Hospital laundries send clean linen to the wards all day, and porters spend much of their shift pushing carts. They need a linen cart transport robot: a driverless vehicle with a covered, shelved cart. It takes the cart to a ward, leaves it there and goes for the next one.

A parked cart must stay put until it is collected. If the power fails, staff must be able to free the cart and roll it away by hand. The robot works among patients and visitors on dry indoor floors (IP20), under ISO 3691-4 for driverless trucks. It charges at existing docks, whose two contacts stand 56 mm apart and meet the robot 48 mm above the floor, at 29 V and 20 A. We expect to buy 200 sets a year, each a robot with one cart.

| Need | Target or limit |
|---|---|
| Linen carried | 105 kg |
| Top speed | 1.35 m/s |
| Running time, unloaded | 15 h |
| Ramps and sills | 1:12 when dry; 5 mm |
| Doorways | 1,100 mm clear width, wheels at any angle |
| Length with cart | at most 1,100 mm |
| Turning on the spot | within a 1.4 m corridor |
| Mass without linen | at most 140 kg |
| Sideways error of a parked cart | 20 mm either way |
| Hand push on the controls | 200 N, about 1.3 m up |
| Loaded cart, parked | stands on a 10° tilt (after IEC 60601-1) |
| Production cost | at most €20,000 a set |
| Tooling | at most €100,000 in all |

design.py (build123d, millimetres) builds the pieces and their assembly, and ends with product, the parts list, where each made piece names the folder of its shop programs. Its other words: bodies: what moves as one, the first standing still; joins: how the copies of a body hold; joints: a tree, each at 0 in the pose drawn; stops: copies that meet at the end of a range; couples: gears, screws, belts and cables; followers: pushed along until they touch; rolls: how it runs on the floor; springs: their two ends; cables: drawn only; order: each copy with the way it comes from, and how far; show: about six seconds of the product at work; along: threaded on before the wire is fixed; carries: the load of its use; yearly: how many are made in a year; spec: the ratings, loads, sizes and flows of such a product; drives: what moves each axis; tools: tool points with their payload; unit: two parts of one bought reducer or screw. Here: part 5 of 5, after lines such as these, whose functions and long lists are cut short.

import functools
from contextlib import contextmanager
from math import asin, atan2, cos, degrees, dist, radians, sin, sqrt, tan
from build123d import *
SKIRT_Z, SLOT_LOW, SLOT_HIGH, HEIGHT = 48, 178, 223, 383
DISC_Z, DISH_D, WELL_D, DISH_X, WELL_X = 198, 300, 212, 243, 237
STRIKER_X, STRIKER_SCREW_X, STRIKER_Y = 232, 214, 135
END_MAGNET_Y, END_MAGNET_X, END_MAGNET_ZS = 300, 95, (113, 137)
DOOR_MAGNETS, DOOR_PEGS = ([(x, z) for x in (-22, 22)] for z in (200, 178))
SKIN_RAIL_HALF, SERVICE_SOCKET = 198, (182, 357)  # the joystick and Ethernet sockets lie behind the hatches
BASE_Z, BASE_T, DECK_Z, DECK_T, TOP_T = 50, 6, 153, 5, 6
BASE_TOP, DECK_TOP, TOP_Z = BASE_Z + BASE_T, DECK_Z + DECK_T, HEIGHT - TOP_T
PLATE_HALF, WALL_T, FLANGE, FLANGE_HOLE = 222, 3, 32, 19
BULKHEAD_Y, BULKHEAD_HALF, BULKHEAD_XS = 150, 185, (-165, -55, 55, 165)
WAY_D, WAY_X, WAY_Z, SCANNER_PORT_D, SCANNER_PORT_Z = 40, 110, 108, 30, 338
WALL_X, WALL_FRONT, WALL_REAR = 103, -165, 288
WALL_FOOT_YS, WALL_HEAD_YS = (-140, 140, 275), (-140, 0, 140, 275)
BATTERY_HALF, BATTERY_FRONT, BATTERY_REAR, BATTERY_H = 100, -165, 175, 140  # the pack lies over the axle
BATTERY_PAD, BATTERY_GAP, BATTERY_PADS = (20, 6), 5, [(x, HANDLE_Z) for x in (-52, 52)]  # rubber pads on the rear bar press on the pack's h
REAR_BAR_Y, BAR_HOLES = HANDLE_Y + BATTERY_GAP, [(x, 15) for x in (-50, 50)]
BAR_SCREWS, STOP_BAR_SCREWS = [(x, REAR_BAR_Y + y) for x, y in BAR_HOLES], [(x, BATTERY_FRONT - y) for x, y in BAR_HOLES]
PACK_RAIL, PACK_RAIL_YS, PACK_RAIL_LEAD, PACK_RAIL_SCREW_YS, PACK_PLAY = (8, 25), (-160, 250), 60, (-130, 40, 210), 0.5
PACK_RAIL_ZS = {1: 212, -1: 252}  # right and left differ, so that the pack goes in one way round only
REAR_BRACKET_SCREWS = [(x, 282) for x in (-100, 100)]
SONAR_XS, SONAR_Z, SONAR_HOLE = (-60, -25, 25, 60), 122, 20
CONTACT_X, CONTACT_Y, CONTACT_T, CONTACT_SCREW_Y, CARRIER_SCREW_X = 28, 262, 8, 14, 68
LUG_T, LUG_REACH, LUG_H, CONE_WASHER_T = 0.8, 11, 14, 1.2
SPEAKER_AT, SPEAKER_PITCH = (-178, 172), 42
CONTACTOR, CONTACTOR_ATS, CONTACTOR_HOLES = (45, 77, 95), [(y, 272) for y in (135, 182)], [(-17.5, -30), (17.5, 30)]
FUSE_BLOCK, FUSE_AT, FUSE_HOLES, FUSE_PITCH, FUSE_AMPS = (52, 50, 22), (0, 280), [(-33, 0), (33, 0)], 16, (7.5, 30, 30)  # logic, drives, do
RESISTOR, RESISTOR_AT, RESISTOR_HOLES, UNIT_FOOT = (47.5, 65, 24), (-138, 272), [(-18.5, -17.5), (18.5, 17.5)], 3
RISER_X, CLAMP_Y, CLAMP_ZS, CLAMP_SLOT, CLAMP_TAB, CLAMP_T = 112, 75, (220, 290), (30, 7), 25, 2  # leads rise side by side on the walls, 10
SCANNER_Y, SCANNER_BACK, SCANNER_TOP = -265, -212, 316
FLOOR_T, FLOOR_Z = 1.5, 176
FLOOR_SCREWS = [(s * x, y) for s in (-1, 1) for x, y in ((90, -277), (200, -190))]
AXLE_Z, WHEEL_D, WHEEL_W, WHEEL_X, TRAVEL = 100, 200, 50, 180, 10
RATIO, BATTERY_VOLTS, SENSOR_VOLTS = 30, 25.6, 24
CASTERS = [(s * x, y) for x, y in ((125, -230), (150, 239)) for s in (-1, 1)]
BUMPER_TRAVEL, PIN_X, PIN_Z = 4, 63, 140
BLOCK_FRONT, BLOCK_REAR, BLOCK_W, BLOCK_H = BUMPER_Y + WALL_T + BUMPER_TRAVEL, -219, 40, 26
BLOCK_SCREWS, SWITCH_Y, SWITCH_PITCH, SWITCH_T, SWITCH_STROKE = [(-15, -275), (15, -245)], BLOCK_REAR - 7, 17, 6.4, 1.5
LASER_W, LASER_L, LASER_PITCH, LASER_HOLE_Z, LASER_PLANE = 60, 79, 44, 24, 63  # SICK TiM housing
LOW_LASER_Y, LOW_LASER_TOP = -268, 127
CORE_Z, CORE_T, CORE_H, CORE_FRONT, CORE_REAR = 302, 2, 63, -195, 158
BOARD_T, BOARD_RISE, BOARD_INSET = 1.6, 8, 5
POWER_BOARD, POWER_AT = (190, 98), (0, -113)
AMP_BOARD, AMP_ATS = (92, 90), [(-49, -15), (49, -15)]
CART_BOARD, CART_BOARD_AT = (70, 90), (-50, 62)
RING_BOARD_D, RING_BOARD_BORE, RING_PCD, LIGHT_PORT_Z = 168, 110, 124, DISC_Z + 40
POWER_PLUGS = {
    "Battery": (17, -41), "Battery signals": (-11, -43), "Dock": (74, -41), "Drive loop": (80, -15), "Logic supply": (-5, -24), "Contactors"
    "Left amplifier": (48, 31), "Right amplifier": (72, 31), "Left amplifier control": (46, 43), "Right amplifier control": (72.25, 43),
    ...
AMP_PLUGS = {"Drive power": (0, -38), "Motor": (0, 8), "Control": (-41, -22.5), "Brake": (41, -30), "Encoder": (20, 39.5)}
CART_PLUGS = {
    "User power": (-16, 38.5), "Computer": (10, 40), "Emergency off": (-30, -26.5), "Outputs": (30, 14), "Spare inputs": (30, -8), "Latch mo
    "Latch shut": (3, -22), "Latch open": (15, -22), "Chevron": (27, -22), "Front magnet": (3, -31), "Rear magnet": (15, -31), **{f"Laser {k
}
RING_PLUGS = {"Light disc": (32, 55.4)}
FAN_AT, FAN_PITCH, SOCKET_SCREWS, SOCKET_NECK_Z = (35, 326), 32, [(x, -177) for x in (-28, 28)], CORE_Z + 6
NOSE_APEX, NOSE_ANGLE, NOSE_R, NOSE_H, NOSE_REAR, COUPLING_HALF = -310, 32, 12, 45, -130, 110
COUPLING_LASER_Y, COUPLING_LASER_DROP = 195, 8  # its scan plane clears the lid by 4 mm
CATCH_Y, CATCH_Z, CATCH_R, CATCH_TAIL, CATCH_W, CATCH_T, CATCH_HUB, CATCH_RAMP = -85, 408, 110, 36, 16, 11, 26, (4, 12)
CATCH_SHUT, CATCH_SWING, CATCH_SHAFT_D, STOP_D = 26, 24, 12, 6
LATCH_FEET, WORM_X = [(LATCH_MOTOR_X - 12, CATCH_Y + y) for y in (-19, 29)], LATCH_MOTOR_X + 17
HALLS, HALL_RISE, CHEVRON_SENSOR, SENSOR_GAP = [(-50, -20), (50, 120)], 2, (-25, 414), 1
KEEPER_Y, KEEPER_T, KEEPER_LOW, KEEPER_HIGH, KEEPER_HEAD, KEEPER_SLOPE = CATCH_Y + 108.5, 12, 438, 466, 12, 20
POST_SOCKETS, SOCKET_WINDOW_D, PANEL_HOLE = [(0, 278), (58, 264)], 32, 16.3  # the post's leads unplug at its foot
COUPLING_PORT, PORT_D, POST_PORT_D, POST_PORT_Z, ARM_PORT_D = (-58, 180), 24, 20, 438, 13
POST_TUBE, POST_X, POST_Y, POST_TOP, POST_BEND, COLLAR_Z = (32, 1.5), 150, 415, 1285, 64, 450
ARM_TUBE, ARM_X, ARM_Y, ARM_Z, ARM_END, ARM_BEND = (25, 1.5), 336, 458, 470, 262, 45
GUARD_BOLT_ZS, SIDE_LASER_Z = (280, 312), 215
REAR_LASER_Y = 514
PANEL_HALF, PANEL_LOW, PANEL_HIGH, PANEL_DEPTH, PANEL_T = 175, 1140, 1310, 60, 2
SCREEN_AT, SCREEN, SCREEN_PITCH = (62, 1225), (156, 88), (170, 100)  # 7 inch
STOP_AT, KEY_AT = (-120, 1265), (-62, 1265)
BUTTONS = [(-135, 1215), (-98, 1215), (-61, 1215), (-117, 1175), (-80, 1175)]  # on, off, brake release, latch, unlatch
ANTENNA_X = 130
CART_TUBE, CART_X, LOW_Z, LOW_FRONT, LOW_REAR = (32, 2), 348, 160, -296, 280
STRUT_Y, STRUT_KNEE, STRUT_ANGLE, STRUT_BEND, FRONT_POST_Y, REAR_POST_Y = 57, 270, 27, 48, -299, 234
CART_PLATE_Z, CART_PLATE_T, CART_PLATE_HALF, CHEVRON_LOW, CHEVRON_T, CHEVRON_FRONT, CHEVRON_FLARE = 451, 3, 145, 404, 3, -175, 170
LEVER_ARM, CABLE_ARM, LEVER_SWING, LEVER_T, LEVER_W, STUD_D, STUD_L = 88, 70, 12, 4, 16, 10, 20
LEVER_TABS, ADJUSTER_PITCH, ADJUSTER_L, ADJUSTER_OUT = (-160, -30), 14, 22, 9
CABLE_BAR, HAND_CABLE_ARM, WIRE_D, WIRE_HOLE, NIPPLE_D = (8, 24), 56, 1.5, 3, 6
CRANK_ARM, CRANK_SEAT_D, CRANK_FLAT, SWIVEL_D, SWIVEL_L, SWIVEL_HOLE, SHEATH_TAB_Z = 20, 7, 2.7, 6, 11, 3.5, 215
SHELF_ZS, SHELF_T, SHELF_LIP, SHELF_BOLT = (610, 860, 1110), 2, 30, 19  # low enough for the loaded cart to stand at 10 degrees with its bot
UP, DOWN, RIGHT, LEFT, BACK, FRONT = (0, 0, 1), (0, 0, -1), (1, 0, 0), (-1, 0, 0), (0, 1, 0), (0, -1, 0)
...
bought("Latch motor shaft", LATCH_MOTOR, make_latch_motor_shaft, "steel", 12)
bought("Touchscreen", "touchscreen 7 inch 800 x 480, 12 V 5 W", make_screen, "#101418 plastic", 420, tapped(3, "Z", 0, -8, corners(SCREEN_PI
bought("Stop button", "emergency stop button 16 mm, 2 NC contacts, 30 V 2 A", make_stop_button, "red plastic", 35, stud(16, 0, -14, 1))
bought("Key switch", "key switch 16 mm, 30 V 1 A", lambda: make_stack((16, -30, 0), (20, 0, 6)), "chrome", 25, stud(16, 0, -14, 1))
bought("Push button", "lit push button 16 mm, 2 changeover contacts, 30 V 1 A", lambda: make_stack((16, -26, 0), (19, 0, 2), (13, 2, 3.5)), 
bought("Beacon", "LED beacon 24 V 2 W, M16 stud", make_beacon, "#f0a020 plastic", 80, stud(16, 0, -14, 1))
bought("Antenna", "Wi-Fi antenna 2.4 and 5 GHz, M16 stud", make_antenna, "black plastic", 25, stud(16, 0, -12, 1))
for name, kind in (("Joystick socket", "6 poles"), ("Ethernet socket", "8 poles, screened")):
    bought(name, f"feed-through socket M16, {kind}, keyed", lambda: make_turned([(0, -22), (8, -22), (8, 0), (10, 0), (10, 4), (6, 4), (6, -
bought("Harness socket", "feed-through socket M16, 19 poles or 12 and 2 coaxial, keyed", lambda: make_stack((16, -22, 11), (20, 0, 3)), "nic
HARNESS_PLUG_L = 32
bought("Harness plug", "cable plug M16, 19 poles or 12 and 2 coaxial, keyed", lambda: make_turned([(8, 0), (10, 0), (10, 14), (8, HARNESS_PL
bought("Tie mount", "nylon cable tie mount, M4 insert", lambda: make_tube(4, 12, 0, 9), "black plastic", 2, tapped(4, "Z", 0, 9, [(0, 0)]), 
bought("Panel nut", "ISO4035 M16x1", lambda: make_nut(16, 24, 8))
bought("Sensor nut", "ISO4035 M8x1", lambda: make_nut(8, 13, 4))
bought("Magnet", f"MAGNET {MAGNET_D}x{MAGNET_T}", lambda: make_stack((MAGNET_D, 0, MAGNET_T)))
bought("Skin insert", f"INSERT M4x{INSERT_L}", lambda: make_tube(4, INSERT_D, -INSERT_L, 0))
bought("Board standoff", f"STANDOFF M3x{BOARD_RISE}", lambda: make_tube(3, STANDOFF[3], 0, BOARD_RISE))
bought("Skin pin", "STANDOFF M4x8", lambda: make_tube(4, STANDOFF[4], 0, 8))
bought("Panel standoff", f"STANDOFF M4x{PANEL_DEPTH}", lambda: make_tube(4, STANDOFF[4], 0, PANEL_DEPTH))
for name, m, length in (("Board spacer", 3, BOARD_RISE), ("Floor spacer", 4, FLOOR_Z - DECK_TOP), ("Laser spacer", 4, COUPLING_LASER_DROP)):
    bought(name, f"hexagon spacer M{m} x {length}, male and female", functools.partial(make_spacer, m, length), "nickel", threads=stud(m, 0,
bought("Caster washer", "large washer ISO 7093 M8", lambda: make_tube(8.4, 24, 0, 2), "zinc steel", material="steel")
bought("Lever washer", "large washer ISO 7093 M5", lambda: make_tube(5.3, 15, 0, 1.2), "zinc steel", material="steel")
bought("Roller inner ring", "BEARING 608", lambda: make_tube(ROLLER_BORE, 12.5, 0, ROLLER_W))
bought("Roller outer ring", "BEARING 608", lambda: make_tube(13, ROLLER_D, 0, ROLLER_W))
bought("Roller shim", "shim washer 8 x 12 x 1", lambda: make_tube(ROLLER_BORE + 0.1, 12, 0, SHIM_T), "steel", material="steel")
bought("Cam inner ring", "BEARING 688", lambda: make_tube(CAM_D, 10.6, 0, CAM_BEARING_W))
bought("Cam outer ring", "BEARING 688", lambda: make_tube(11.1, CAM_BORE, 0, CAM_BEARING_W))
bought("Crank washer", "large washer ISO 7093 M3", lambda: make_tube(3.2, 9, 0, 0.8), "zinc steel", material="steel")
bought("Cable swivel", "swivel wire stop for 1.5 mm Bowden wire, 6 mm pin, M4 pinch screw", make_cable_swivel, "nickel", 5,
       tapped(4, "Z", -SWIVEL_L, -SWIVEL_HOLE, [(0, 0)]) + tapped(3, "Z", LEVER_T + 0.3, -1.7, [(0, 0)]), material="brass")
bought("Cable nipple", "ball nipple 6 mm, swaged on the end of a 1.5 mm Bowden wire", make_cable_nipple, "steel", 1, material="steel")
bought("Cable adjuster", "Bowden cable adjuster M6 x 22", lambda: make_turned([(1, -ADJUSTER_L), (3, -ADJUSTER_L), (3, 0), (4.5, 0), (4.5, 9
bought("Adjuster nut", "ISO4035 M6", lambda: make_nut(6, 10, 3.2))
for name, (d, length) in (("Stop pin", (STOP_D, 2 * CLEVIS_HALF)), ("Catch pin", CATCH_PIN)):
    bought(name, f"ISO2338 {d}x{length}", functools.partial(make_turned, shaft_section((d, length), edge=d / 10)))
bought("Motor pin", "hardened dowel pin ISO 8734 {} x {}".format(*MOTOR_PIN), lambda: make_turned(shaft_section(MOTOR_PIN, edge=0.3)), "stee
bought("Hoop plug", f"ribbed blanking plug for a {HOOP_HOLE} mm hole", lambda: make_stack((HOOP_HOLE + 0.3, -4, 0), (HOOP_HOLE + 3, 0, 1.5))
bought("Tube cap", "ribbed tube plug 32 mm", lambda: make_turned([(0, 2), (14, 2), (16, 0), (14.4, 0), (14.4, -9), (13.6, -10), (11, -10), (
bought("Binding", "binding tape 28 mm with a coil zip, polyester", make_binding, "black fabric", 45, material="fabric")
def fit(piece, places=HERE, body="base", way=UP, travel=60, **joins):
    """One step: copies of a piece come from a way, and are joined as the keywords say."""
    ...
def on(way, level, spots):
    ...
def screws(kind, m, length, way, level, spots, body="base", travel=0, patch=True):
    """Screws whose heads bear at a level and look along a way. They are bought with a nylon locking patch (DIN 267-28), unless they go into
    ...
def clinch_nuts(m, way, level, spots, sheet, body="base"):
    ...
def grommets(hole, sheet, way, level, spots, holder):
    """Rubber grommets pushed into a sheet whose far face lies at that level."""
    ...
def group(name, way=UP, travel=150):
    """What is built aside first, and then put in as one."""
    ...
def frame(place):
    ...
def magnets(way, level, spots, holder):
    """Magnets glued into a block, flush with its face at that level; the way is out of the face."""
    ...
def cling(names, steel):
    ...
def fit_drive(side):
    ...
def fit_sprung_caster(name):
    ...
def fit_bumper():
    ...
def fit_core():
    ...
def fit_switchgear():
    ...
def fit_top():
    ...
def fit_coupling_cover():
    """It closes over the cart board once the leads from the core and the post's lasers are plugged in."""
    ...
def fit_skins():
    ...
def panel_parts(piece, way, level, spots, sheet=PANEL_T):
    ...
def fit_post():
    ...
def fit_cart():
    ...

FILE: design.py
def fit_robot():
    fit("Base plate", Pos(0, 0, BASE_Z))
    for side, turn in (("right", 0), ("left", 180)):
        with frame(Rot(0, 0, turn)):
            spots = [(x, y) for x, y in BULKHEAD_SCREWS if y > 0]
            with group(f"{'front' if turn else 'rear'} bulkhead"):
                bulkhead = fit("Bulkhead")
                clinch_nuts(5, UP, BASE_TOP + WALL_T, spots, bulkhead)
                clinch_nuts(5, DOWN, DECK_Z - WALL_T, spots, bulkhead)
                grommets(WAY_D, WALL_T, BACK, BULKHEAD_Y - WALL_T, [(x, WAY_Z) for x in (-WAY_X, WAY_X)], bulkhead)
            screws("Countersunk", 5, 12, DOWN, BASE_Z, spots)
            fit("Skin striker", [Pos(0, y, 0) for y in (-STRIKER_Y, STRIKER_Y)])
            screws("Button", 4, 8, UP, BASE_TOP + 2, [(x, y) for x, y in STRIKER_SCREWS if x > 0])
            fit_drive(side)
    with group("charging contacts"):
        terminals = [(s * CONTACT_X, CONTACT_Y) for s in (1, -1)]
        carrier = fit("Contact carrier", Pos(0, CONTACT_Y, BASE_TOP))
        for m, spots in ((4, CARRIER_SCREWS), (5, CONTACT_SCREWS)):
            fit(f"Carrier sleeve M{m}", on(UP, BASE_TOP, shifted(spots, [(0, CONTACT_Y)])), travel=12, press=carrier)
        fit("Charging contact", [Pos(*spot, BASE_TOP - CONTACT_T) for spot in terminals], way=DOWN, travel=10)
        screws("Cap", 5, 14, UP, BASE_TOP + CONTACT_T, shifted(CONTACT_SCREWS, [(0, CONTACT_Y)]))
        fit("Ring lug", [Pos(*spot, BASE_TOP) * Rot(0, 0, turn) for spot, turn in zip(terminals, (0, 180))], travel=15)
        fit("Lug washer", on(UP, BASE_TOP + LUG_T, terminals), travel=15)
        screws("Cap", 5, 8, UP, BASE_TOP + LUG_T + CONE_WASHER_T, terminals, travel=20)
    screws("Cap", 4, 14, UP, BASE_TOP + CONTACT_T, [(s * CARRIER_SCREW_X, CONTACT_Y) for s in (-1, 1)])
    with group("upper chassis", UP, 220):
        fit("Mid deck", Pos(0, 0, DECK_Z))
        for side, s in (("Right", 1), ("Left", -1)):
            feet = [(s * WALL_SCREW_X, y) for y in WALL_FOOT_YS]
            with group(f"{side.lower()} tunnel wall", UP, 30):
                wall = fit(f"{side} tunnel wall")
                clinch_nuts(5, UP, DECK_TOP + WALL_T, feet, wall)
                clinch_nuts(5, DOWN, TOP_Z - WALL_T, [(s * WALL_SCREW_X, y) for y in WALL_HEAD_YS], wall)
                fit("Wall stud", on((s, 0, 0), s * WALL_X, CLAMP_STUDS + UNIT_STUDS * (s > 0)), way=(-s, 0, 0), travel=14, press=wall)
                rail_screws = [(y, PACK_RAIL_ZS[s]) for y in PACK_RAIL_SCREW_YS]
                clinch_nuts(4, (s, 0, 0), s * (WALL_X + WALL_T), rail_screws, wall)
                fit("Battery rail", Pos(s * (WALL_X - PACK_RAIL[0] / 2), 0, PACK_RAIL_ZS[s]) * Rot(0, 90 - 90 * s, 0), way=(-s, 0, 0), travel=10)
                screws("Countersunk", 4, 16, (-s, 0, 0), s * (WALL_X - PACK_RAIL[0]), rail_screws)
            screws("Countersunk", 5, 12, DOWN, DECK_Z, feet)
        fit("Rear bracket", way=DOWN, travel=10)
        screws("Button", 4, 6, DOWN, DECK_Z - 2, REAR_BRACKET_SCREWS)
        panel_parts("Sonar", BACK, END_MAGNET_Y, [(x, SONAR_Z) for x in SONAR_XS])
    screws("Countersunk", 5, 12, UP, DECK_TOP, BULKHEAD_SCREWS)
    fit("Speaker", Pos(*SPEAKER_AT, DECK_TOP))
    screws("Button", 4, 6, UP, DECK_TOP + 2, SPEAKER_SCREWS)
    for (x, y), name in zip(CASTERS, ("front left", "front right", "rear left", "rear right")):
        with frame(Pos(x, y)):
            fit_sprung_caster(name)
    fit_bumper()
    fit("Floor spacer", on(UP, DECK_TOP, FLOOR_SCREWS), travel=10)
    with frame(Pos(0, 0, FLOOR_Z)), group("slot floor", FRONT, 200):
        fit("Slot floor")
        for side in (-1, 1):
            with frame(liner_screw(side)):
                fit("Tie mount", facing((0, 0, -FLOOR_T), DOWN), way=DOWN, travel=10)  # it holds the slack of a light disc's lead
                screws("Button", 4, 8, UP, 0, [(0, 0)])
    screws("Button", 4, 6, UP, FLOOR_Z + FLOOR_T, FLOOR_SCREWS)
    fit("Battery bar", Pos(0, BATTERY_FRONT) * Rot(0, 0, 180))  # the battery stops on this, and not on its socket
    screws("Button", 5, 8, UP, DECK_TOP + 2, STOP_BAR_SCREWS)
    fit_switchgear()
    fit_core()
    fit_top()
    fit("Battery", Pos(0, 0, DECK_TOP), way=BACK, travel=490)
    with group("rear battery bar", BACK, 40):
        bar = fit("Battery bar", Pos(0, REAR_BAR_Y))
        fit("Battery pad", on(BACK, REAR_BAR_Y, BATTERY_PADS), way=FRONT, travel=10, glue=bar)
    screws("Button", 5, 8, UP, DECK_TOP + 2, BAR_SCREWS)
    fit_skins()
    with frame(Rot(0, 0, 180)), group("battery door", FRONT, 80):
        holder = fit("Door block", way=BACK, travel=30, glue=fit("Battery door"))
        cling(magnets(BACK, -REAR_BAR_Y - 2, DOOR_MAGNETS, holder), "Battery bar-2")
    fit_post()
    fit_coupling_cover()
    fit_cart()


def copies(piece):
    shape = MAKERS[piece]()
    return [place * shape for place in PLACES[piece]]


fit_robot()


# ---------------------------------------------------------------- cables

CABLES = []
CORE_BOARDS_Z, CART_BOARD_Z = CORE_Z + BOARD_RISE + BOARD_T, HEIGHT + BOARD_RISE + BOARD_T


def cable(d, *path, finish="black rubber", body="base"):
    """A cable along straights with bends of three diameters. A corner may add its own radius, or the name of the body that carries it."""
    points, through = [Vector(*corner[:3]) for corner in path], []
    ways = [(b - a).normalized() for a, b in zip(points, points[1:])]
    for k, (corner, here) in enumerate(zip(path, points)):
        carrier = next((v for v in corner[3:] if isinstance(v, str)), body)
        before, after = ways[max(k - 1, 0)], ways[min(k, len(ways) - 1)]
        reach = next((v for v in corner[3:] if not isinstance(v, str)), 3 * d) * tan(radians(before.get_angle(after) / 2))
        for spot, way in ((here - before * reach, before), (here + after * reach, after))[:1 + (reach > 0.5)]:
            if not through or (spot - Vector(*through[-1][1])).length > 0.5:
                through.append([carrier, [round(v, 2) for v in spot], [round(v, 3) for v in way]])
    CABLES.append({"d": d, "finish": finish, "through": through})

def lead(plugs, board_at, level, name, height, dx=0):
    """The two corners of a lead that rises from a socket to a height."""
    x, y = board_at[0] + plugs[name][0] + dx, board_at[1] + plugs[name][1]
    return [(x, y, level), (x, y, height)]


def from_power(name, height, dx=0):
    return lead(POWER_PLUGS, POWER_AT, CORE_BOARDS_Z, name, height, dx)


def to_power(name, height, dx=0):
    return from_power(name, height, dx)[::-1]


def from_cart_board(name, height):
    return lead(CART_PLUGS, CART_BOARD_AT, CART_BOARD_Z, name, height)


def to_computer(x, y, height):
    return [(x, y, height), (x, y, CORE_BOARDS_Z)]


def up_the_wall(s, y, low, high, lane, fan=0):
    """The corners of a lead that rises in the clamps of a tunnel wall, and runs along it to its lane in the side port."""
    x = s * RISER_X
    return [(x, y, low), *[(x, y, CLAMP_ZS[1] + 15)] * bool(fan), (x + s * fan, y, high), (x + s * fan, lane, high)]


def fuse_terminal(way, end, z, dx=0):
    """The two corners of a lead that leaves the lower (-1) or upper (1) terminal of a fuse."""
    x, y = WALL_X + WALL_T + 14 + dx, FUSE_AT[0] + (way - 1) * FUSE_PITCH
    return [(x, y, FUSE_AT[1] + end * FUSE_BLOCK[1] / 2), (x, y, z)]


def contactor_terminal(k, end, out, z):
    (y, middle), x = CONTACTOR_ATS[k], WALL_X + WALL_T + out
    return [(x, y, middle + end * CONTACTOR[1] / 2), (x, y, z)]


def wire_switchgear():
    red, logic, drives, dock = "red rubber", 0, 1, 2
    from_lug = lambda pole, z: [(pole * (CONTACT_X - LUG_REACH), CONTACT_Y, level) for level in (BASE_TOP + LUG_H - 6, z)] + [(WAY_X, 180, z)]
    cable(4.3, *from_lug(-1, WAY_Z + 3), *up_the_wall(1, 72.5, WAY_Z + 3, 347, 4), (86, 4, 347), (86, -135, 347), *to_power("Dock", 347, -3.6))
    cable(4.3, *from_lug(1, WAY_Z - 3), (RISER_X, 62.5, WAY_Z - 3), (RISER_X, 62.5, 226), *fuse_terminal(dock, -1, 226)[::-1], finish=red)
    lead_up = fuse_terminal(dock, 1, 347)
    cable(4.3, *lead_up, (81, lead_up[1][1], 347), (81, -135, 347), *to_power("Dock", 347, 3.6), finish=red)
    # the drive loop: fuse, first contactor, second contactor
    cable(4.3, *from_power("Drive loop", 347, -3.6), (92, -37, 347), (125, -37, 347), (125, -37, 232), *fuse_terminal(drives, -1, 232)[::-1], finish=red)
    cable(4.3, *fuse_terminal(drives, 1, 324), (175, 60, 324), *contactor_terminal(0, 1, 68, 324)[::-1], finish=red)
    cable(4.3, *contactor_terminal(0, -1, 68, 214), *contactor_terminal(1, -1, 68, 214)[::-1], finish=red)
    cable(4.3, *contactor_terminal(1, 1, 68, 348), (135, 20, 348), (75, 20, 348), (75, -95, 348), *to_power("Drive loop", 348, 3.6), finish=red)
    cable(3, *fuse_terminal(drives, -1, 242, -9), *fuse_terminal(logic, -1, 242)[::-1], finish=red)
    lead_up = fuse_terminal(logic, 1, 351)
    cable(3, *lead_up, (60, lead_up[1][1], 351), *to_power("Logic supply", 351), finish=red)
    cable(5, *from_power("Contactors", 350), (80, -45, 350), (150, -45, 350), *contactor_terminal(0, 1, 50, 350)[::-1], finish="yellow rubber")
    cable(4, *contactor_terminal(0, 1, 35, 328), *contactor_terminal(1, 1, 35, 328)[::-1], finish="yellow rubber")
    cable(2.4, *contactor_terminal(0, -1, 35, 222), *contactor_terminal(1, -1, 35, 222)[::-1], finish="yellow rubber")
    (y, z), x, tip = RESISTOR_AT, WALL_X + WALL_T + RESISTOR[2] / 2, RESISTOR[1] / 2 + 10
    for end, height, start in ((1, 345, [(x, y, z + tip), (x, y, 345)]), (-1, 349, [(x, y, z - tip), (x, y, z - tip - 10), (x + 18, y, z - tip - 10), (x + 18, y, 349)])):
        cable(2.4, *start, (x + 4, -58, height), (86 + 2.5 * end, -58, height), *to_power("Brake resistor", height, 2.5 * end), finish="white rubber")


def wire_supply():
    for pole, finish in ((-1, "black rubber"), (1, "red rubber")):
        cable(4.3, (8 + 3 * pole, -179, SOCKET_NECK_Z), (8 + 3 * pole, -179, 345), *to_power("Battery", 345, 3.6 * pole), finish=finish)
    cable(3, (-11, -178, SOCKET_NECK_Z), (-11, -178, 326), *to_power("Battery signals", 326), finish="grey rubber")
    cable(4, *from_power("Computer power", 357), *to_computer(-64, 86, 357))
    cable(4, *from_power("Computer signals", 360), *to_computer(62, 52, 360))
    cable(4, *from_power("Computer inputs", 355), *to_computer(64, 88, 355), finish="grey rubber")
    cable(2.5, *from_power("Fan", 363), (FAN_AT[0], CORE_REAR - 7, 363), (FAN_AT[0], CORE_REAR - 7, FAN_AT[1] + 20))
    y, z = SERVICE_SOCKET
    to_socket = lambda s, lane: [(s * 85, lane, 331), (s * 145, lane, 331), (s * 175, y, z), (s * (STRIKER_X - 22), y, z)]
    cable(4, *from_power("Joystick", 345), *to_socket(-1, -58), finish="grey rubber")
    cable(4, *to_computer(64, 70, 331)[::-1], *to_socket(1, 8), finish="blue rubber")


def wire_drive(side, s, board_at):
    lift, name = f"{side} suspension", side.capitalize()
    to_amplifier = lambda plug, height, dx=0: lead(AMP_PLUGS, board_at, CORE_BOARDS_Z, plug, height, dx)[::-1]
    for pole, finish in ((-1, "black rubber"), (1, "red rubber")):
        cable(3.6, *from_power(f"{name} amplifier", 342, 2.5 * pole), *to_amplifier("Drive power", 342, 2.5 * pole), finish=finish)
    cable(4, *from_power(f"{name} amplifier control", 351), *to_amplifier("Control", 351), finish="grey rubber")
    # each lead leaves the gearmotor in a loop that follows the suspension
    brake_way = [(s * RISER_X, -63, 78), (s * RISER_X, -63, 327), *[(-90, -42, 327)] * (s < 0)]  # it turns from its riser straight into the port
    for plug, d, x, r, out, way, finish in (("Motor", 7, 56, -40, -84, up_the_wall(s, -68.5, 90, 338, -7), "orange rubber"), ("Brake", 3.5, 26, -31, -100, brake_way, "black rubber"),
                                            ("Encoder", 5, 10, 21, 80, up_the_wall(s, 67.5, 90, 338, 10), "green rubber")):
        cable(d, (s * x, r, AXLE_Z, lift), (s * x, out, AXLE_Z, lift), *way, *to_amplifier(plug, way[-1][2]), finish=finish)


def wire_base_sensors():
    cable(6, (-8, SCANNER_Y + 20, SCANNER_TOP), (-8, SCANNER_Y + 20, 335), (-8, -184, 335), *to_power("Scanner", 335), finish="yellow rubber")
    cable(5, (-1, SCANNER_Y + 20, SCANNER_TOP), (-1, SCANNER_Y + 20, 338), (-1, -182, 338), *to_power("Scanner inputs", 343), finish="yellow rubber")
    for k, x in enumerate(sorted(s * PIN_X + e * (BLOCK_W + SWITCH_T) / 2 for s in (-1, 1) for e in (-1, 1))):
        z, lane = WAY_Z - 4 + 3.2 * k, -52 - 3.2 * k
        cable(3, (x, SWITCH_Y, PIN_Z - 12), (x, SWITCH_Y, z), (x, -195, z), (-WAY_X, -172, z), (-WAY_X, -140, z), *up_the_wall(-1, -78 - 3.2 * k, z, 349, lane, 3.2 * (3 - k)),
              (-80 + 3.2 * k, lane, 349), *to_power("Bumper", 349, 5 * k - 7.5))
    cable(4, (-LASER_W / 2, LOW_LASER_Y + 12, 98, "bumper"), (-62, LOW_LASER_Y + 12, 98, "bumper"), (-52, -200, 98), (-WAY_X, -172, 98), (-WAY_X, -140, 98), *up_the_wall(-1, -74.2, 98, 344, -46),
          (-72, -46, 344), *to_power("Low laser", 344))
    for k, x in enumerate(SONAR_XS):
        z, lane = WAY_Z + 6 - 3.2 * k, -10 + 3.2 * k
        cable(3, (x, END_MAGNET_Y - 22, SONAR_Z), (x, 255, SONAR_Z), (-WAY_X, 175, z), (-WAY_X, 140, z), *up_the_wall(-1, 81.6 - 3.2 * k, z, 347, lane, 3.2 * (3 - k)),
              (-92 + 3.2 * k, lane, 347), *to_power(f"Sonar {k + 1}", 347))
    cable(3, (*SPEAKER_AT, DECK_TOP + 34), (*SPEAKER_AT, 230), *up_the_wall(-1, 85, 230, 329, 2, 14), (-64, 2, 329), *to_computer(-64, 72, 329))
    for side, s in (("R", 1), ("L", -1)):
        y, z = RING_PLUGS["Light disc"]
        tie = (Pos(0, 0, FLOOR_Z) * liner_screw(s) * Pos(0, 0, -13)).position
        cable(2.4, (s * (WELL_X + BOARD_T + 1.2), s * y, DISC_Z + z), (s * (WELL_X + 5), 0, LIGHT_PORT_Z), (s * 210, 0, LIGHT_PORT_Z), tuple(tie), (s * 150, -30, 329), (s * 94, -30, 329), (s * 72, -34, 355),
              *to_power(f"Light disc {side}", 355))


def wire_coupling():
    x, y = COUPLING_PORT
    cable(5, *from_power("Cart board", 349), (-54, 122, 349), (-54, 146, 333), (x + 3, y + 3, 333), (x + 3, y + 3, 414), *from_cart_board("User power", 414)[::-1])
    cable(4, *to_computer(-44, 130, 325)[::-1], (x - 2, y - 4, 325), (x - 2, y - 4, 408), *from_cart_board("Computer", 408)[::-1], finish="grey rubber")
    cable(3.5, *from_power("User stop", 352), (-47, 122, 352), (-47, 146, 337), (x - 3, y + 4, 337), (x - 3, y + 4, 419), *from_cart_board("Emergency off", 419)[::-1], finish="yellow rubber")
    cable(4, *from_cart_board("Latch motor", CATCH_Z + 8), (0, 50, CATCH_Z + 8), (WORM_X, 40, CATCH_Z), (WORM_X, CATCH_Y + 95, CATCH_Z))
    for name, (y, z), x in (("Latch shut", CATCH_SENSORS[0], -72), ("Latch open", CATCH_SENSORS[1], -62)):
        cable(3, (-CATCH_T / 2 - SENSOR_GAP - 30, y, z), (x, y, z), (x, -5, 420), *from_cart_board(name, 420)[::-1])
    x, y, z = (BAR_PLACE * Pos(COUPLING_HALF - 30.5, *CHEVRON_SENSOR)).position
    cable(3, (x, y, z), (x - 10, y + 1, z), (x - 10, 30, z), *from_cart_board("Chevron", 411)[::-1])
    for name, (x, y), (dx, dy) in (("Front magnet", HALLS[0], (0, 1)), ("Rear magnet", HALLS[1], (-0.45, -0.9))):
        cable(3, (x, y, HEIGHT + NOSE_H + HALL_RISE - 30), (x, y, 388), (x + 16 * dx, y + 16 * dy, 388), (x + 30 * dx, y + 30 * dy, 406), *from_cart_board(name, 406)[::-1])
    cable(4, *from_cart_board("Laser 1", 406), (-80, COUPLING_LASER_Y, 400), (-LASER_W / 2, COUPLING_LASER_Y, 400))
    x, y = REAR_LASER_PORT
    cable(4, *from_cart_board("Laser 2", 411), (-76, 240, 411), (-70, 290, MOUNT_TOP + 3), (x - 6, 325, MOUNT_TOP + 3), (x - 6, y - 45, MOUNT_TOP + 3), (x, y, MOUNT_TOP + 13), (x, y, 360), (x, REAR_LASER_Y - LASER_W / 2, 360))
    for name, s, height in (("Laser 3", 1, 416), ("Laser 4", -1, 421)):
        arm = [(s * x, y, z, ARM_BEND) for x, y, z in ARM_HALF_PATH[:2]]
        cable(4, *from_cart_board(name, height), (-80, 240, height), (-55 + 3 * s, 290, MOUNT_TOP + 3), (2.2 * s, 325, MOUNT_TOP + 3), (2.2 * s, ARM_Y, MOUNT_TOP + 3), (2.2 * s, ARM_Y, ARM_Z), *arm,
              (s * ARM_X, ARM_LEG_Y, 380), (s * (ARM_X - 6.5), ARM_LEG_Y, 340), (s * (ARM_X - 6.5), ARM_LEG_Y, SIDE_LASER_Z + LASER_W / 2))


def to_post_socket(k, u, v):
    """The way from the core's rear window to the underside of a socket at the post's foot, for a lead that lies u to the side and v above in the bundle."""
    x, y = POST_SOCKETS[k]
    return [(-28 + u, CORE_REAR - 9, 330 + v), (-28 + u, 185, 330 + v), (x + u, y - v, 330 + v), (x + u, y - v, HEIGHT - 22)]


def up_the_post(k, u, v):
    """The way from the plug on that socket to the panel housing. In the tube it keeps to the front, clear of the rivet nuts."""
    (x, y), lane = POST_SOCKETS[k], POST_Y - 3 + u
    through_port = [tuple((POST_PORT * Pos(along, u, v)).position) for along in (-44 - u, POST_TUBE[0] / 2 + 3 - v)]
    return [(x + u, y - v, HEIGHT + 3 + HARNESS_PLUG_L), (x + u, y - v, POST_PORT_Z + v), *through_port,
            (POST_X - v, lane, POST_TOP - v, POST_BEND - v), (-u, lane, POST_TOP - v), (-u, PANEL_Y + 18, POST_TOP - v)]


def wire_panel():
    face = PANEL_Y + PANEL_DEPTH + PANEL_T
    tail = lambda spot, depth: [(-spot[0], face - depth, spot[1]), (-spot[0], face - depth - 16, spot[1])]
    cable(5, *from_power("Operator panel", 355), (-31, 120, 355), *to_post_socket(0, -3, 3))
    cable(5, *up_the_post(0, -3, 3), *tail(STOP_AT, 34)[::-1])
    cable(5, *to_computer(-62, 108, 347)[::-1], (-25, 122, 347), *to_post_socket(1, 3, 3), finish="grey rubber")
    cable(5, *up_the_post(1, 3, 3), *tail(SCREEN_AT, 26)[::-1], finish="grey rubber")
    for s in (-1, 1):
        cable(2.5, *to_computer(-28 + 3 * s, 130, 327)[::-1], *to_post_socket(1, 3 * s, -3)[1:])
        cable(2.5, *up_the_post(1, 3 * s, -3), (s * ANTENNA_X, PANEL_MID, POST_TOP - 8), (s * ANTENNA_X, PANEL_MID, PANEL_HIGH - 12))
    chain = [(STOP_AT, 34), (KEY_AT, 30), *((spot, 26) for spot in (*BUTTONS[2::-1], *BUTTONS[3:]))]
    for a, b in zip(chain, chain[1:]):
        cable(2.5, *tail(*a), *tail(*b)[::-1])
    cable(2.5, *tail(KEY_AT, 30), (0, PANEL_MID, POST_TOP - 14), (0, PANEL_MID, PANEL_HIGH - 14))


def bowden(start, sheath, end):
    """A wire from one lever to another, in a sheath that is stopped at both ends and bends at a radius of 50."""
    corners = [sheath[0], *((*corner, 50) for corner in sheath[1:-1]), sheath[-1]]
    mouths = [tuple(Vector(a) + (Vector(a) - Vector(b)).normalized() * (ADJUSTER_L + 3)) for a, b in (sheath[:2], sheath[:-3:-1])]
    cable(4, *corners, body="cart")
    cable(WIRE_D, *start, mouths[0], *corners, mouths[1], end, finish="steel", body="cart")


def wire_cart_brakes():
    seat = ADJUSTER_OUT + 1
    left, right, hand = ([(*(nipple * Pos(-back, 0, 0)).position, "brake lever") for back in (0, NIPPLE_OUT + CABLE_BAR[0] / 2)] for nipple in PLACES["Cable nipple"])
    for side, s, start, (x, z) in (("right", 1, right, ADJUSTERS[1]), ("left", -1, left, ADJUSTERS[0])):
        behind, foot = (s * (CART_X - 3), REAR_POST_Y + 28), (s * SHEATH_AT[0], SHEATH_AT[1])
        sheath = [(x, LEVER_TABS[1] + seat, z), (x, 70, z), (*behind, 520), (*behind, 330), (*foot, 255), (*foot, SHEATH_TAB_Z + CART_PLATE_T + seat)]
        bowden(start, sheath, (foot[0], *SWIVEL_AT, f"cart rear {side} cam"))
    (x, z), (u, y, top) = HAND_ADJUSTER, HAND_SHEATH
    sheath = [(x, LEVER_TABS[0] - seat, z), (x, -230, z), (u, -230, z + 8), (u, y, z + 8), (u, y, top)]
    bowden(hand, sheath, (u, y, HAND_EYE[1], "hand lever"))


wire_supply()
wire_switchgear()
wire_drive("right", 1, AMP_ATS[1])
wire_drive("left", -1, AMP_ATS[0])
wire_base_sensors()
wire_coupling()
wire_panel()
wire_cart_brakes()

if __name__ == "__main__":
    assembly = Compound(children=[
        *copies("Base plate"),  # Base plate
        *copies("Bulkhead"),  # Bulkhead
        *copies("Clinch nut M5"),  # Clinch nut M5
        *copies("Grommet 40x3"),  # Grommet 40x3
        *copies("Countersunk screw M5x12"),  # Countersunk screw M5x12
        *copies("Skin striker"),  # Skin striker
        *copies("Button screw M4x8"),  # Button screw M4x8
        *copies("Guide post"),  # Guide post
        *copies("Button screw M6x16"),  # Button screw M6x16
        *copies("Droop pad"),  # Droop pad
        *copies("Drive carrier"),  # Drive carrier
        *copies("Post bush"),  # Post bush
        *copies("Bearing inner ring"),  # Bearing inner ring
        *copies("Bearing outer ring"),  # Bearing outer ring
        *copies("Axle"),  # Axle
        *copies("Key 5x16"),  # Key 5x16
        *copies("Axle sleeve"),  # Axle sleeve
        *copies("Bearing spacer"),  # Bearing spacer
        *copies("Seal cap"),  # Seal cap
        *copies("Cap screw M4x12"),  # Cap screw M4x12
        *copies("Lip seal"),  # Lip seal
        *copies("Key 6x22"),  # Key 6x22
        *copies("Wheel hub"),  # Wheel hub
        *copies("Hub washer"),  # Hub washer
        *copies("Cap screw M8x20"),  # Cap screw M8x20
        *copies("Gearbox case"),  # Gearbox case
        *copies("Gearbox output"),  # Gearbox output
        *copies("Gearbox sun"),  # Gearbox sun
        *copies("Motor stator"),  # Motor stator
        *copies("Motor rotor"),  # Motor rotor
        *copies("Brake magnet"),  # Brake magnet
        *copies("Brake disc"),  # Brake disc
        *copies("Encoder"),  # Encoder
        *copies("Encoder disc"),  # Encoder disc
        *copies("Cap screw M5x16"),  # Cap screw M5x16
        *copies("Drive tyre"),  # Drive tyre
        *copies("Drive rim"),  # Drive rim
        *copies("Cap screw M6x14"),  # Cap screw M6x14
        *copies("Drive spring"),  # Drive spring
        *copies("Suspension cap"),  # Suspension cap
        *copies("Bump stop"),  # Bump stop
        *copies("Cap screw M6x20"),  # Cap screw M6x20
        *copies("Contact carrier"),  # Contact carrier
        *copies("Carrier sleeve M4"),  # Carrier sleeve M4
        *copies("Carrier sleeve M5"),  # Carrier sleeve M5
        *copies("Charging contact"),  # Charging contact
        *copies("Cap screw M5x14"),  # Cap screw M5x14
        *copies("Ring lug"),  # Ring lug
        *copies("Lug washer"),  # Lug washer
        *copies("Cap screw M5x8"),  # Cap screw M5x8
        *copies("Cap screw M4x14"),  # Cap screw M4x14
        *copies("Mid deck"),  # Mid deck
        *copies("Right tunnel wall"),  # Right tunnel wall
        *copies("Wall stud"),  # Wall stud
        *copies("Clinch nut M4"),  # Clinch nut M4
        *copies("Battery rail"),  # Battery rail
        *copies("Countersunk screw M4x16"),  # Countersunk screw M4x16
        *copies("Left tunnel wall"),  # Left tunnel wall
        *copies("Rear bracket"),  # Rear bracket
        *copies("Button screw M4x6"),  # Button screw M4x6
        *copies("Sonar"),  # Sonar
        *copies("Panel nut"),  # Panel nut
        *copies("Speaker"),  # Speaker
        *copies("Caster guide"),  # Caster guide
        *copies("Cap screw M4x10"),  # Cap screw M4x10
        *copies("Front caster spring"),  # Front caster spring
        *copies("Caster plunger"),  # Caster plunger
        *copies("Base caster stem"),  # Base caster stem
        *copies("Base caster fork"),  # Base caster fork
        *copies("Base caster centre"),  # Base caster centre
        *copies("Base caster tyre"),  # Base caster tyre
        *copies("Caster washer"),  # Caster washer
        *copies("Button screw M8x12"),  # Button screw M8x12
        *copies("Rear caster spring"),  # Rear caster spring
        *copies("Bumper frame"),  # Bumper frame
        *copies("Laser"),  # Laser
        *copies("Button screw M3x8"),  # Button screw M3x8
        *copies("Low laser guard"),  # Low laser guard
        *copies("Button screw M3x6"),  # Button screw M3x6
        *copies("Bumper pin"),  # Bumper pin
        *copies("Button screw M5x12"),  # Button screw M5x12
        *copies("Bumper spring"),  # Bumper spring
        *copies("Bumper guide"),  # Bumper guide
        *copies("Bumper switch"),  # Bumper switch
        *copies("Switch plunger"),  # Switch plunger
        *copies("Cap screw M2.5x12"),  # Cap screw M2.5x12
        *copies("Switch bar"),  # Switch bar
        *copies("Button screw M4x16"),  # Button screw M4x16
        *copies("Floor spacer"),  # Floor spacer
        *copies("Slot floor"),  # Slot floor
        *copies("Tie mount"),  # Tie mount
        *copies("Battery bar"),  # Battery bar
        *copies("Button screw M5x8"),  # Button screw M5x8
        *copies("Contactor"),  # Contactor
        *copies("Fuse block"),  # Fuse block
        *copies("Brake resistor"),  # Brake resistor
        *copies("Lock nut M4"),  # Lock nut M4
        *copies("Blade fuse 7.5 A"),  # Blade fuse 7.5 A
        *copies("Blade fuse 30 A"),  # Blade fuse 30 A
        *copies("Core case"),  # Core case
        *copies("Board standoff"),  # Board standoff
        *copies("Front edge guard"),  # Front edge guard
        *copies("Rear edge guard"),  # Rear edge guard
        *copies("Battery socket"),  # Battery socket
        *copies("Button screw M4x10"),  # Button screw M4x10
        *copies("Fan"),  # Fan
        *copies("Power board"),  # Power board
        *copies("Amplifier board"),  # Amplifier board
        *copies("Computer"),  # Computer
        *copies("Side edge guard"),  # Side edge guard
        *copies("Harness clamp"),  # Harness clamp
        *copies("Core lid"),  # Core lid
        *copies("Top plate"),  # Top plate
        *copies("Grommet 24x6"),  # Grommet 24x6
        *copies("Harness socket"),  # Harness socket
        *copies("Skin rail"),  # Skin rail
        *copies("Skin pin"),  # Skin pin
        *copies("Ethernet socket"),  # Ethernet socket
        *copies("Joystick socket"),  # Joystick socket
        *copies("Coupling nose"),  # Coupling nose
        *copies("Countersunk screw M5x20"),  # Countersunk screw M5x20
        *copies("Scanner bracket"),  # Scanner bracket
        *copies("Grommet 30x3"),  # Grommet 30x3
        *copies("Safety scanner"),  # Safety scanner
        *copies("Button screw M5x10"),  # Button screw M5x10
        *copies("Latch clevis"),  # Latch clevis
        *copies("Catch bush"),  # Catch bush
        *copies("Stop pin"),  # Stop pin
        *copies("Catch"),  # Catch
        *copies("Latch motor bracket"),  # Latch motor bracket
        *copies("Latch motor"),  # Latch motor
        *copies("Latch motor shaft"),  # Latch motor shaft
        *copies("Catch shaft"),  # Catch shaft
        *copies("Oldham coupler"),  # Oldham coupler
        *copies("Motor pin"),  # Motor pin
        *copies("Catch pin"),  # Catch pin
        *copies("Proximity sensor"),  # Proximity sensor
        *copies("Sensor nut"),  # Sensor nut
        *copies("Board spacer"),  # Board spacer
        *copies("Cart board"),  # Cart board
        *copies("Laser spacer"),  # Laser spacer
        *copies("Coupling laser bracket"),  # Coupling laser bracket
        *copies("Battery"),  # Battery
        *copies("Battery pad"),  # Battery pad
        *copies("Upper front skin"),  # Upper front skin
        *copies("Skin screw block"),  # Skin screw block
        *copies("Skin insert"),  # Skin insert
        *copies("Countersunk screw M4x12"),  # Countersunk screw M4x12
        *copies("Bumper skin"),  # Bumper skin
        *copies("Cutout rim"),  # Cutout rim
        *copies("Right bumper block"),  # Right bumper block
        *copies("Left bumper block"),  # Left bumper block
        *copies("Tapping screw 4.2x16"),  # Tapping screw 4.2x16
        *copies("Lower rear skin"),  # Lower rear skin
        *copies("Right end block"),  # Right end block
        *copies("Magnet"),  # Magnet
        *copies("Left end block"),  # Left end block
        *copies("Upper rear skin"),  # Upper rear skin
        *copies("Right side skin"),  # Right side skin
        *copies("Side magnet block"),  # Side magnet block
        *copies("Light ring board"),  # Light ring board
        *copies("Button screw M3x10"),  # Button screw M3x10
        *copies("Lock nut M3"),  # Lock nut M3
        *copies("Light diffuser"),  # Light diffuser
        *copies("Light cap"),  # Light cap
        *copies("Right hatch"),  # Right hatch
        *copies("Left side skin"),  # Left side skin
        *copies("Left hatch"),  # Left hatch
        *copies("Battery door"),  # Battery door
        *copies("Door block"),  # Door block
        *copies("Post mount"),  # Post mount
        *copies("Post collar"),  # Post collar
        *copies("Post"),  # Post
        *copies("Cross arm"),  # Cross arm
        *copies("Grommet 24x4"),  # Grommet 24x4
        *copies("Cable bush 20"),  # Cable bush 20
        *copies("Cable bush 13"),  # Cable bush 13
        *copies("Cable bush 22"),  # Cable bush 22
        *copies("Rivet nut M5"),  # Rivet nut M5
        *copies("Right laser guard"),  # Right laser guard
        *copies("Left laser guard"),  # Left laser guard
        *copies("Panel housing"),  # Panel housing
        *copies("Panel standoff"),  # Panel standoff
        *copies("Antenna"),  # Antenna
        *copies("Beacon"),  # Beacon
        *copies("Panel face"),  # Panel face
        *copies("Touchscreen"),  # Touchscreen
        *copies("Stop button"),  # Stop button
        *copies("Key switch"),  # Key switch
        *copies("Push button"),  # Push button
        *copies("Button screw M6x12"),  # Button screw M6x12
        *copies("Harness plug"),  # Harness plug
        *copies("Guide bar"),  # Guide bar
        *copies("Coupling lid"),  # Coupling lid
        *copies("Hall sensor"),  # Hall sensor
        *copies("Countersunk screw M5x50"),  # Countersunk screw M5x50
        *copies("Cart coupling plate"),  # Cart coupling plate
        *copies("Right chevron"),  # Right chevron
        *copies("Left chevron"),  # Left chevron
        *copies("Latch keeper"),  # Latch keeper
        *copies("Lever bracket"),  # Lever bracket
        *copies("Front rail"),  # Front rail
        *copies("Rear rail"),  # Rear rail
        *copies("Rail cap"),  # Rail cap
        *copies("Rail stub"),  # Rail stub
        *copies("Right low tube"),  # Right low tube
        *copies("Tube end"),  # Tube end
        *copies("Caster arm"),  # Caster arm
        *copies("Cam boss"),  # Cam boss
        *copies("Cart strut"),  # Cart strut
        *copies("Cart upright"),  # Cart upright
        *copies("Post plug"),  # Post plug
        *copies("Sheath tab"),  # Sheath tab
        *copies("Left low tube"),  # Left low tube
        *copies("Left caster arm"),  # Left caster arm
        *copies("Tube cap"),  # Tube cap
        *copies("Hold-down buffer"),  # Hold-down buffer
        *copies("Lever stud"),  # Lever stud
        *copies("Brake lever"),  # Brake lever
        *copies("Cable bar"),  # Cable bar
        *copies("Roller shim"),  # Roller shim
        *copies("Roller inner ring"),  # Roller inner ring
        *copies("Roller outer ring"),  # Roller outer ring
        *copies("Cap screw M8x25"),  # Cap screw M8x25
        *copies("Lock nut M8"),  # Lock nut M8
        *copies("Lever washer"),  # Lever washer
        *copies("Cable nipple"),  # Cable nipple
        *copies("Cart deck"),  # Cart deck
        *copies("Tapping screw 4.2x9.5"),  # Tapping screw 4.2x9.5
        *copies("Cable adjuster"),  # Cable adjuster
        *copies("Adjuster nut"),  # Adjuster nut
        *copies("Cart caster stem"),  # Cart caster stem
        *copies("Cart caster fork"),  # Cart caster fork
        *copies("Cart caster centre"),  # Cart caster centre
        *copies("Cart caster tyre"),  # Cart caster tyre
        *copies("Braked caster stem"),  # Braked caster stem
        *copies("Braked caster fork"),  # Braked caster fork
        *copies("Braked caster centre"),  # Braked caster centre
        *copies("Braked caster tyre"),  # Braked caster tyre
        *copies("Brake pin"),  # Brake pin
        *copies("Brake cam shaft"),  # Brake cam shaft
        *copies("Cam inner ring"),  # Cam inner ring
        *copies("Cam outer ring"),  # Cam outer ring
        *copies("Cam spacer"),  # Cam spacer
        *copies("Brake crank"),  # Brake crank
        *copies("Cable swivel"),  # Cable swivel
        *copies("Crank washer"),  # Crank washer
        *copies("Set screw M4x10"),  # Set screw M4x10
        *copies("Set screw M4x6"),  # Set screw M4x6
        *copies("Rack bar"),  # Rack bar
        *copies("Rack hoop"),  # Rack hoop
        *copies("Rivet nut M6"),  # Rivet nut M6
        *copies("Shelf"),  # Shelf
        *copies("Button screw M6x14"),  # Button screw M6x14
        *copies("Hoop plug"),  # Hoop plug
        *copies("Hand lever bracket"),  # Hand lever bracket
        *copies("Hand lever"),  # Hand lever
        *copies("Cover apron"),  # Cover apron
        *copies("Cover band"),  # Cover band
        *copies("Cover panel"),  # Cover panel
        *copies("Binding"),  # Binding
        *copies("Rear cover panel"),  # Rear cover panel
    ])

# ---------------------------------------------------------------- product

SWIVELS = [j["name"] for j in JOINTS if j["name"].startswith("cart") and j["name"].endswith("swivel")]

product = {
    "name": "Hospital linen cart transport robot",
    "yearly": 200,

    "pieces": PIECES,
    "bodies": BODIES,
    "joins": JOINS,
    "joints": JOINTS,
    "stops": STOPS,
    "springs": SPRINGS,
    "couples": [
        *({"follows": f"{side} rotor", "drive": f"{side} wheel", "ratio": RATIO, "between": [f"Gearbox sun-{k}", f"Gearbox output-{k}"], "unit": True} for k, side in ((1, "right"), (2, "left"))),
        *({"follows": f"cart rear {side} cam", "drive": "brake lever", "ratio": CAM_SWING / LEVER_SWING, "cable": True} for side in ("right", "left")),
        {"follows": "hand lever", "drive": "brake lever", "ratio": HAND_SWING / LEVER_SWING, "cable": True},
    ],
    "followers": FOLLOWERS,
    "drives": [
        # The tyres carry 450 N, and pushing the loaded cart up 1:12 takes 220 N: a ramp must be dry, with a friction of 0.6, and is taken at a crawl.
        # The brakes give 12 Nm a wheel, under the dry tyre's 13.5 Nm, and hold the loaded cart on 1:12 with 9 Nm.
        # Without a cart the nose stays down up to 1.9 m/s2 forward and 1.2 m/s2 of braking in reverse, so it backs at 0.3 m/s and stops on a ramp of 0.9 m/s2.
        # 200 W at 3900 rpm is 0.49 Nm; through 30:1 at 90% it gives 13 Nm, and 19 Nm at the amplifier's 13 A limit
        *({"joint": f"{side} wheel", "by": [f"Motor stator-{k}", f"Motor rotor-{k}"], "rated": 13, "peak": 19, "speed": 774, "brake": True} for k, side in ((1, "right"), (2, "left"))),
        # Lifting both brake pins takes 6 Nm, and opening under the loaded cart's pull on 1:12 takes 7 Nm. The worm holds the catch without power.
        {"joint": "latch", "by": ["Latch motor-1", "Latch motor shaft-1"], "rated": 8, "peak": 11, "speed": 18},
    ],
    "tools": [{"on": "Shelf-2", "at": [0, 0, SHELF_ZS[1]], "payload_kg": 105}],
    "rolls": {"along": list(FRONT), "wheels": WHEELS},
    "carries": [{"on": [f"Shelf-{k + 1}"], "newtons": 1030 / len(SHELF_ZS)} for k in range(len(SHELF_ZS))],
    # Rails
    #   battery       25.6 V, 72 Ah, 40 A fuse in the pack; 2 x 4 mm2 from the battery socket to the power board, and 4 cores for the BMS (CAN) and the thermistor
    #   fuses         three blade fuses in a block on the right tunnel wall, behind the side skin; contactors K1 and K2 and the brake resistor are beside it
    #   charge        dock contacts, 29 V, 20 A; ring lugs, 2 x 4 mm2, 30 A fuse, ideal diode on the power board: it charges a robot that is off or flat, and the contacts are dead off the dock
    #   drive         25.6 V, 26 A peak; 30 A fuse, K1 and K2 in series, 2 x 2.5 mm2 to each amplifier board; precharged through 100 ohm.
    #                 From 30.5 V a chopper puts the braking energy that the battery doesn't take into the 2.7 ohm resistor: 340 W, 200 J a stop
    #   safe rail     25.6 V, 2 A through the second poles of K1 and K2: wheel brakes, gate drivers and latch motor; the motors cannot feed it
    #   logic         25.6 V, 7.5 A fuse, main relay behind the key switch and the on and off buttons, whose always-live feed has a self-resetting fuse of 0.9 A
    #   24 V          regulated, 2.5 A, from 9 to 36 V: scanner, lasers, sonar, fan, lights and stop coils; each group of outlets has a self-resetting fuse; leads on XH plugs are 0.33 mm2
    #   12 V          2 A converter on the power board: computer 15 W, touchscreen 5 W
    #   5 V, 3.3 V    1 A converters on each amplifier board (encoder, Hall sensors, controller) and on the cart board
    # Drives and inputs
    #   wheel motors  9 A, 13 A peak: three-phase bridge of each amplifier board, 3 x 1.5 mm2; each phase's current is measured both ways, and a comparator shuts the bridge at 16 A
    #   wheel brakes  0.3 A: brake output of each amplifier board, from the safe rail; the panel's release button lifts them straight from the battery, with the robot off too
    #   encoders      with the Hall sensors, 7 cores to each amplifier board, which passes both tracks on to the scanner; the amplifiers talk to the computer over CAN
    #   latch motor   1 A H-bridge of the cart board, from the safe rail; its two end sensors, the chevron sensor and two Hall sensors go to that board's inputs
    #   stop button   two channels, in series with the user stop (bridged on the cart board) and the four bumper switches; either one drops the reset relay, and K1 and K2 at once,
    #                 until the on button is pressed again; their mirror contacts keep both out if one has welded
    #   scanner       a trip has both amplifiers ramp down at 0.9 m/s2, 1 m from full speed, and 1.5 s later its two outputs drop K1 and K2, each by its own timer.
    #                 The wheel speeds choose the length of its field; the computer chooses the cart's width, or at a crawl the narrow field that passes between the cart's legs
    #   joystick      socket behind the left hatch, on CAN; its enable pair goes to the scanner, which checks it and allows 0.3 m/s with a short field, and to the computer
    #   battery, dock and drive voltages, thermistor, and the states of K1, K2 and the reset relay: inputs of the computer
    #   low laser, four sonars, fan, light discs, beacon: outlets of the power board; coupling, rear and side lasers: outlets of the cart board
    #   laser data    a pair in each lead, passed through those boards to the computer: RS-422 from the scanner, CAN from the others
    #   speaker, antennas, touchscreen, Ethernet socket behind the right hatch: computer
    #   cart brakes   two PTFE-lined Bowden cables from nipples in the brake lever's bar to swivels on the cam shafts' cranks, 28 N each, and a third to the lever from the hand lever
    "cables": CABLES,
    "order": STEPS[0],
    "show": [
        {"move": {name: 180 for name in SWIVELS}, "seconds": 0.5},
        {"move": {"roll": 900}, "seconds": 1.5},
        {"move": {"latch": CATCH_SWING}, "seconds": 1.3},
        {"move": {"roll": 300, "cart": 600}, "seconds": 1.3},
        {"move": {"roll": 900, "cart": 0}, "seconds": 1.3},
        {"move": {"latch": 0}, "seconds": 1.3},
    ],
    "spec": {
        "size": [846, 950, 1622],  # the robot alone is 894 long; the cart's front casters stand ahead of it
        "grams": 119000,
        "volts": BATTERY_VOLTS, "watts": 480, "ip": 20, "run_hours": 15,  # watts on a ramp at full load; hours unloaded, at about 120 W
        "loads": [
            {"on": "Post-1", "newtons": 200, "way": list(FRONT), "at": [0, POST_Y, POST_TOP]},  # pushed by hand with the brakes released
            {"on": "Latch keeper-1", "newtons": 340, "way": list(BACK), "at": [0, KEEPER_Y - 4, KEEPER_LOW + 11]},  # a stop with the drive tyres skidding
        ],
    },
}
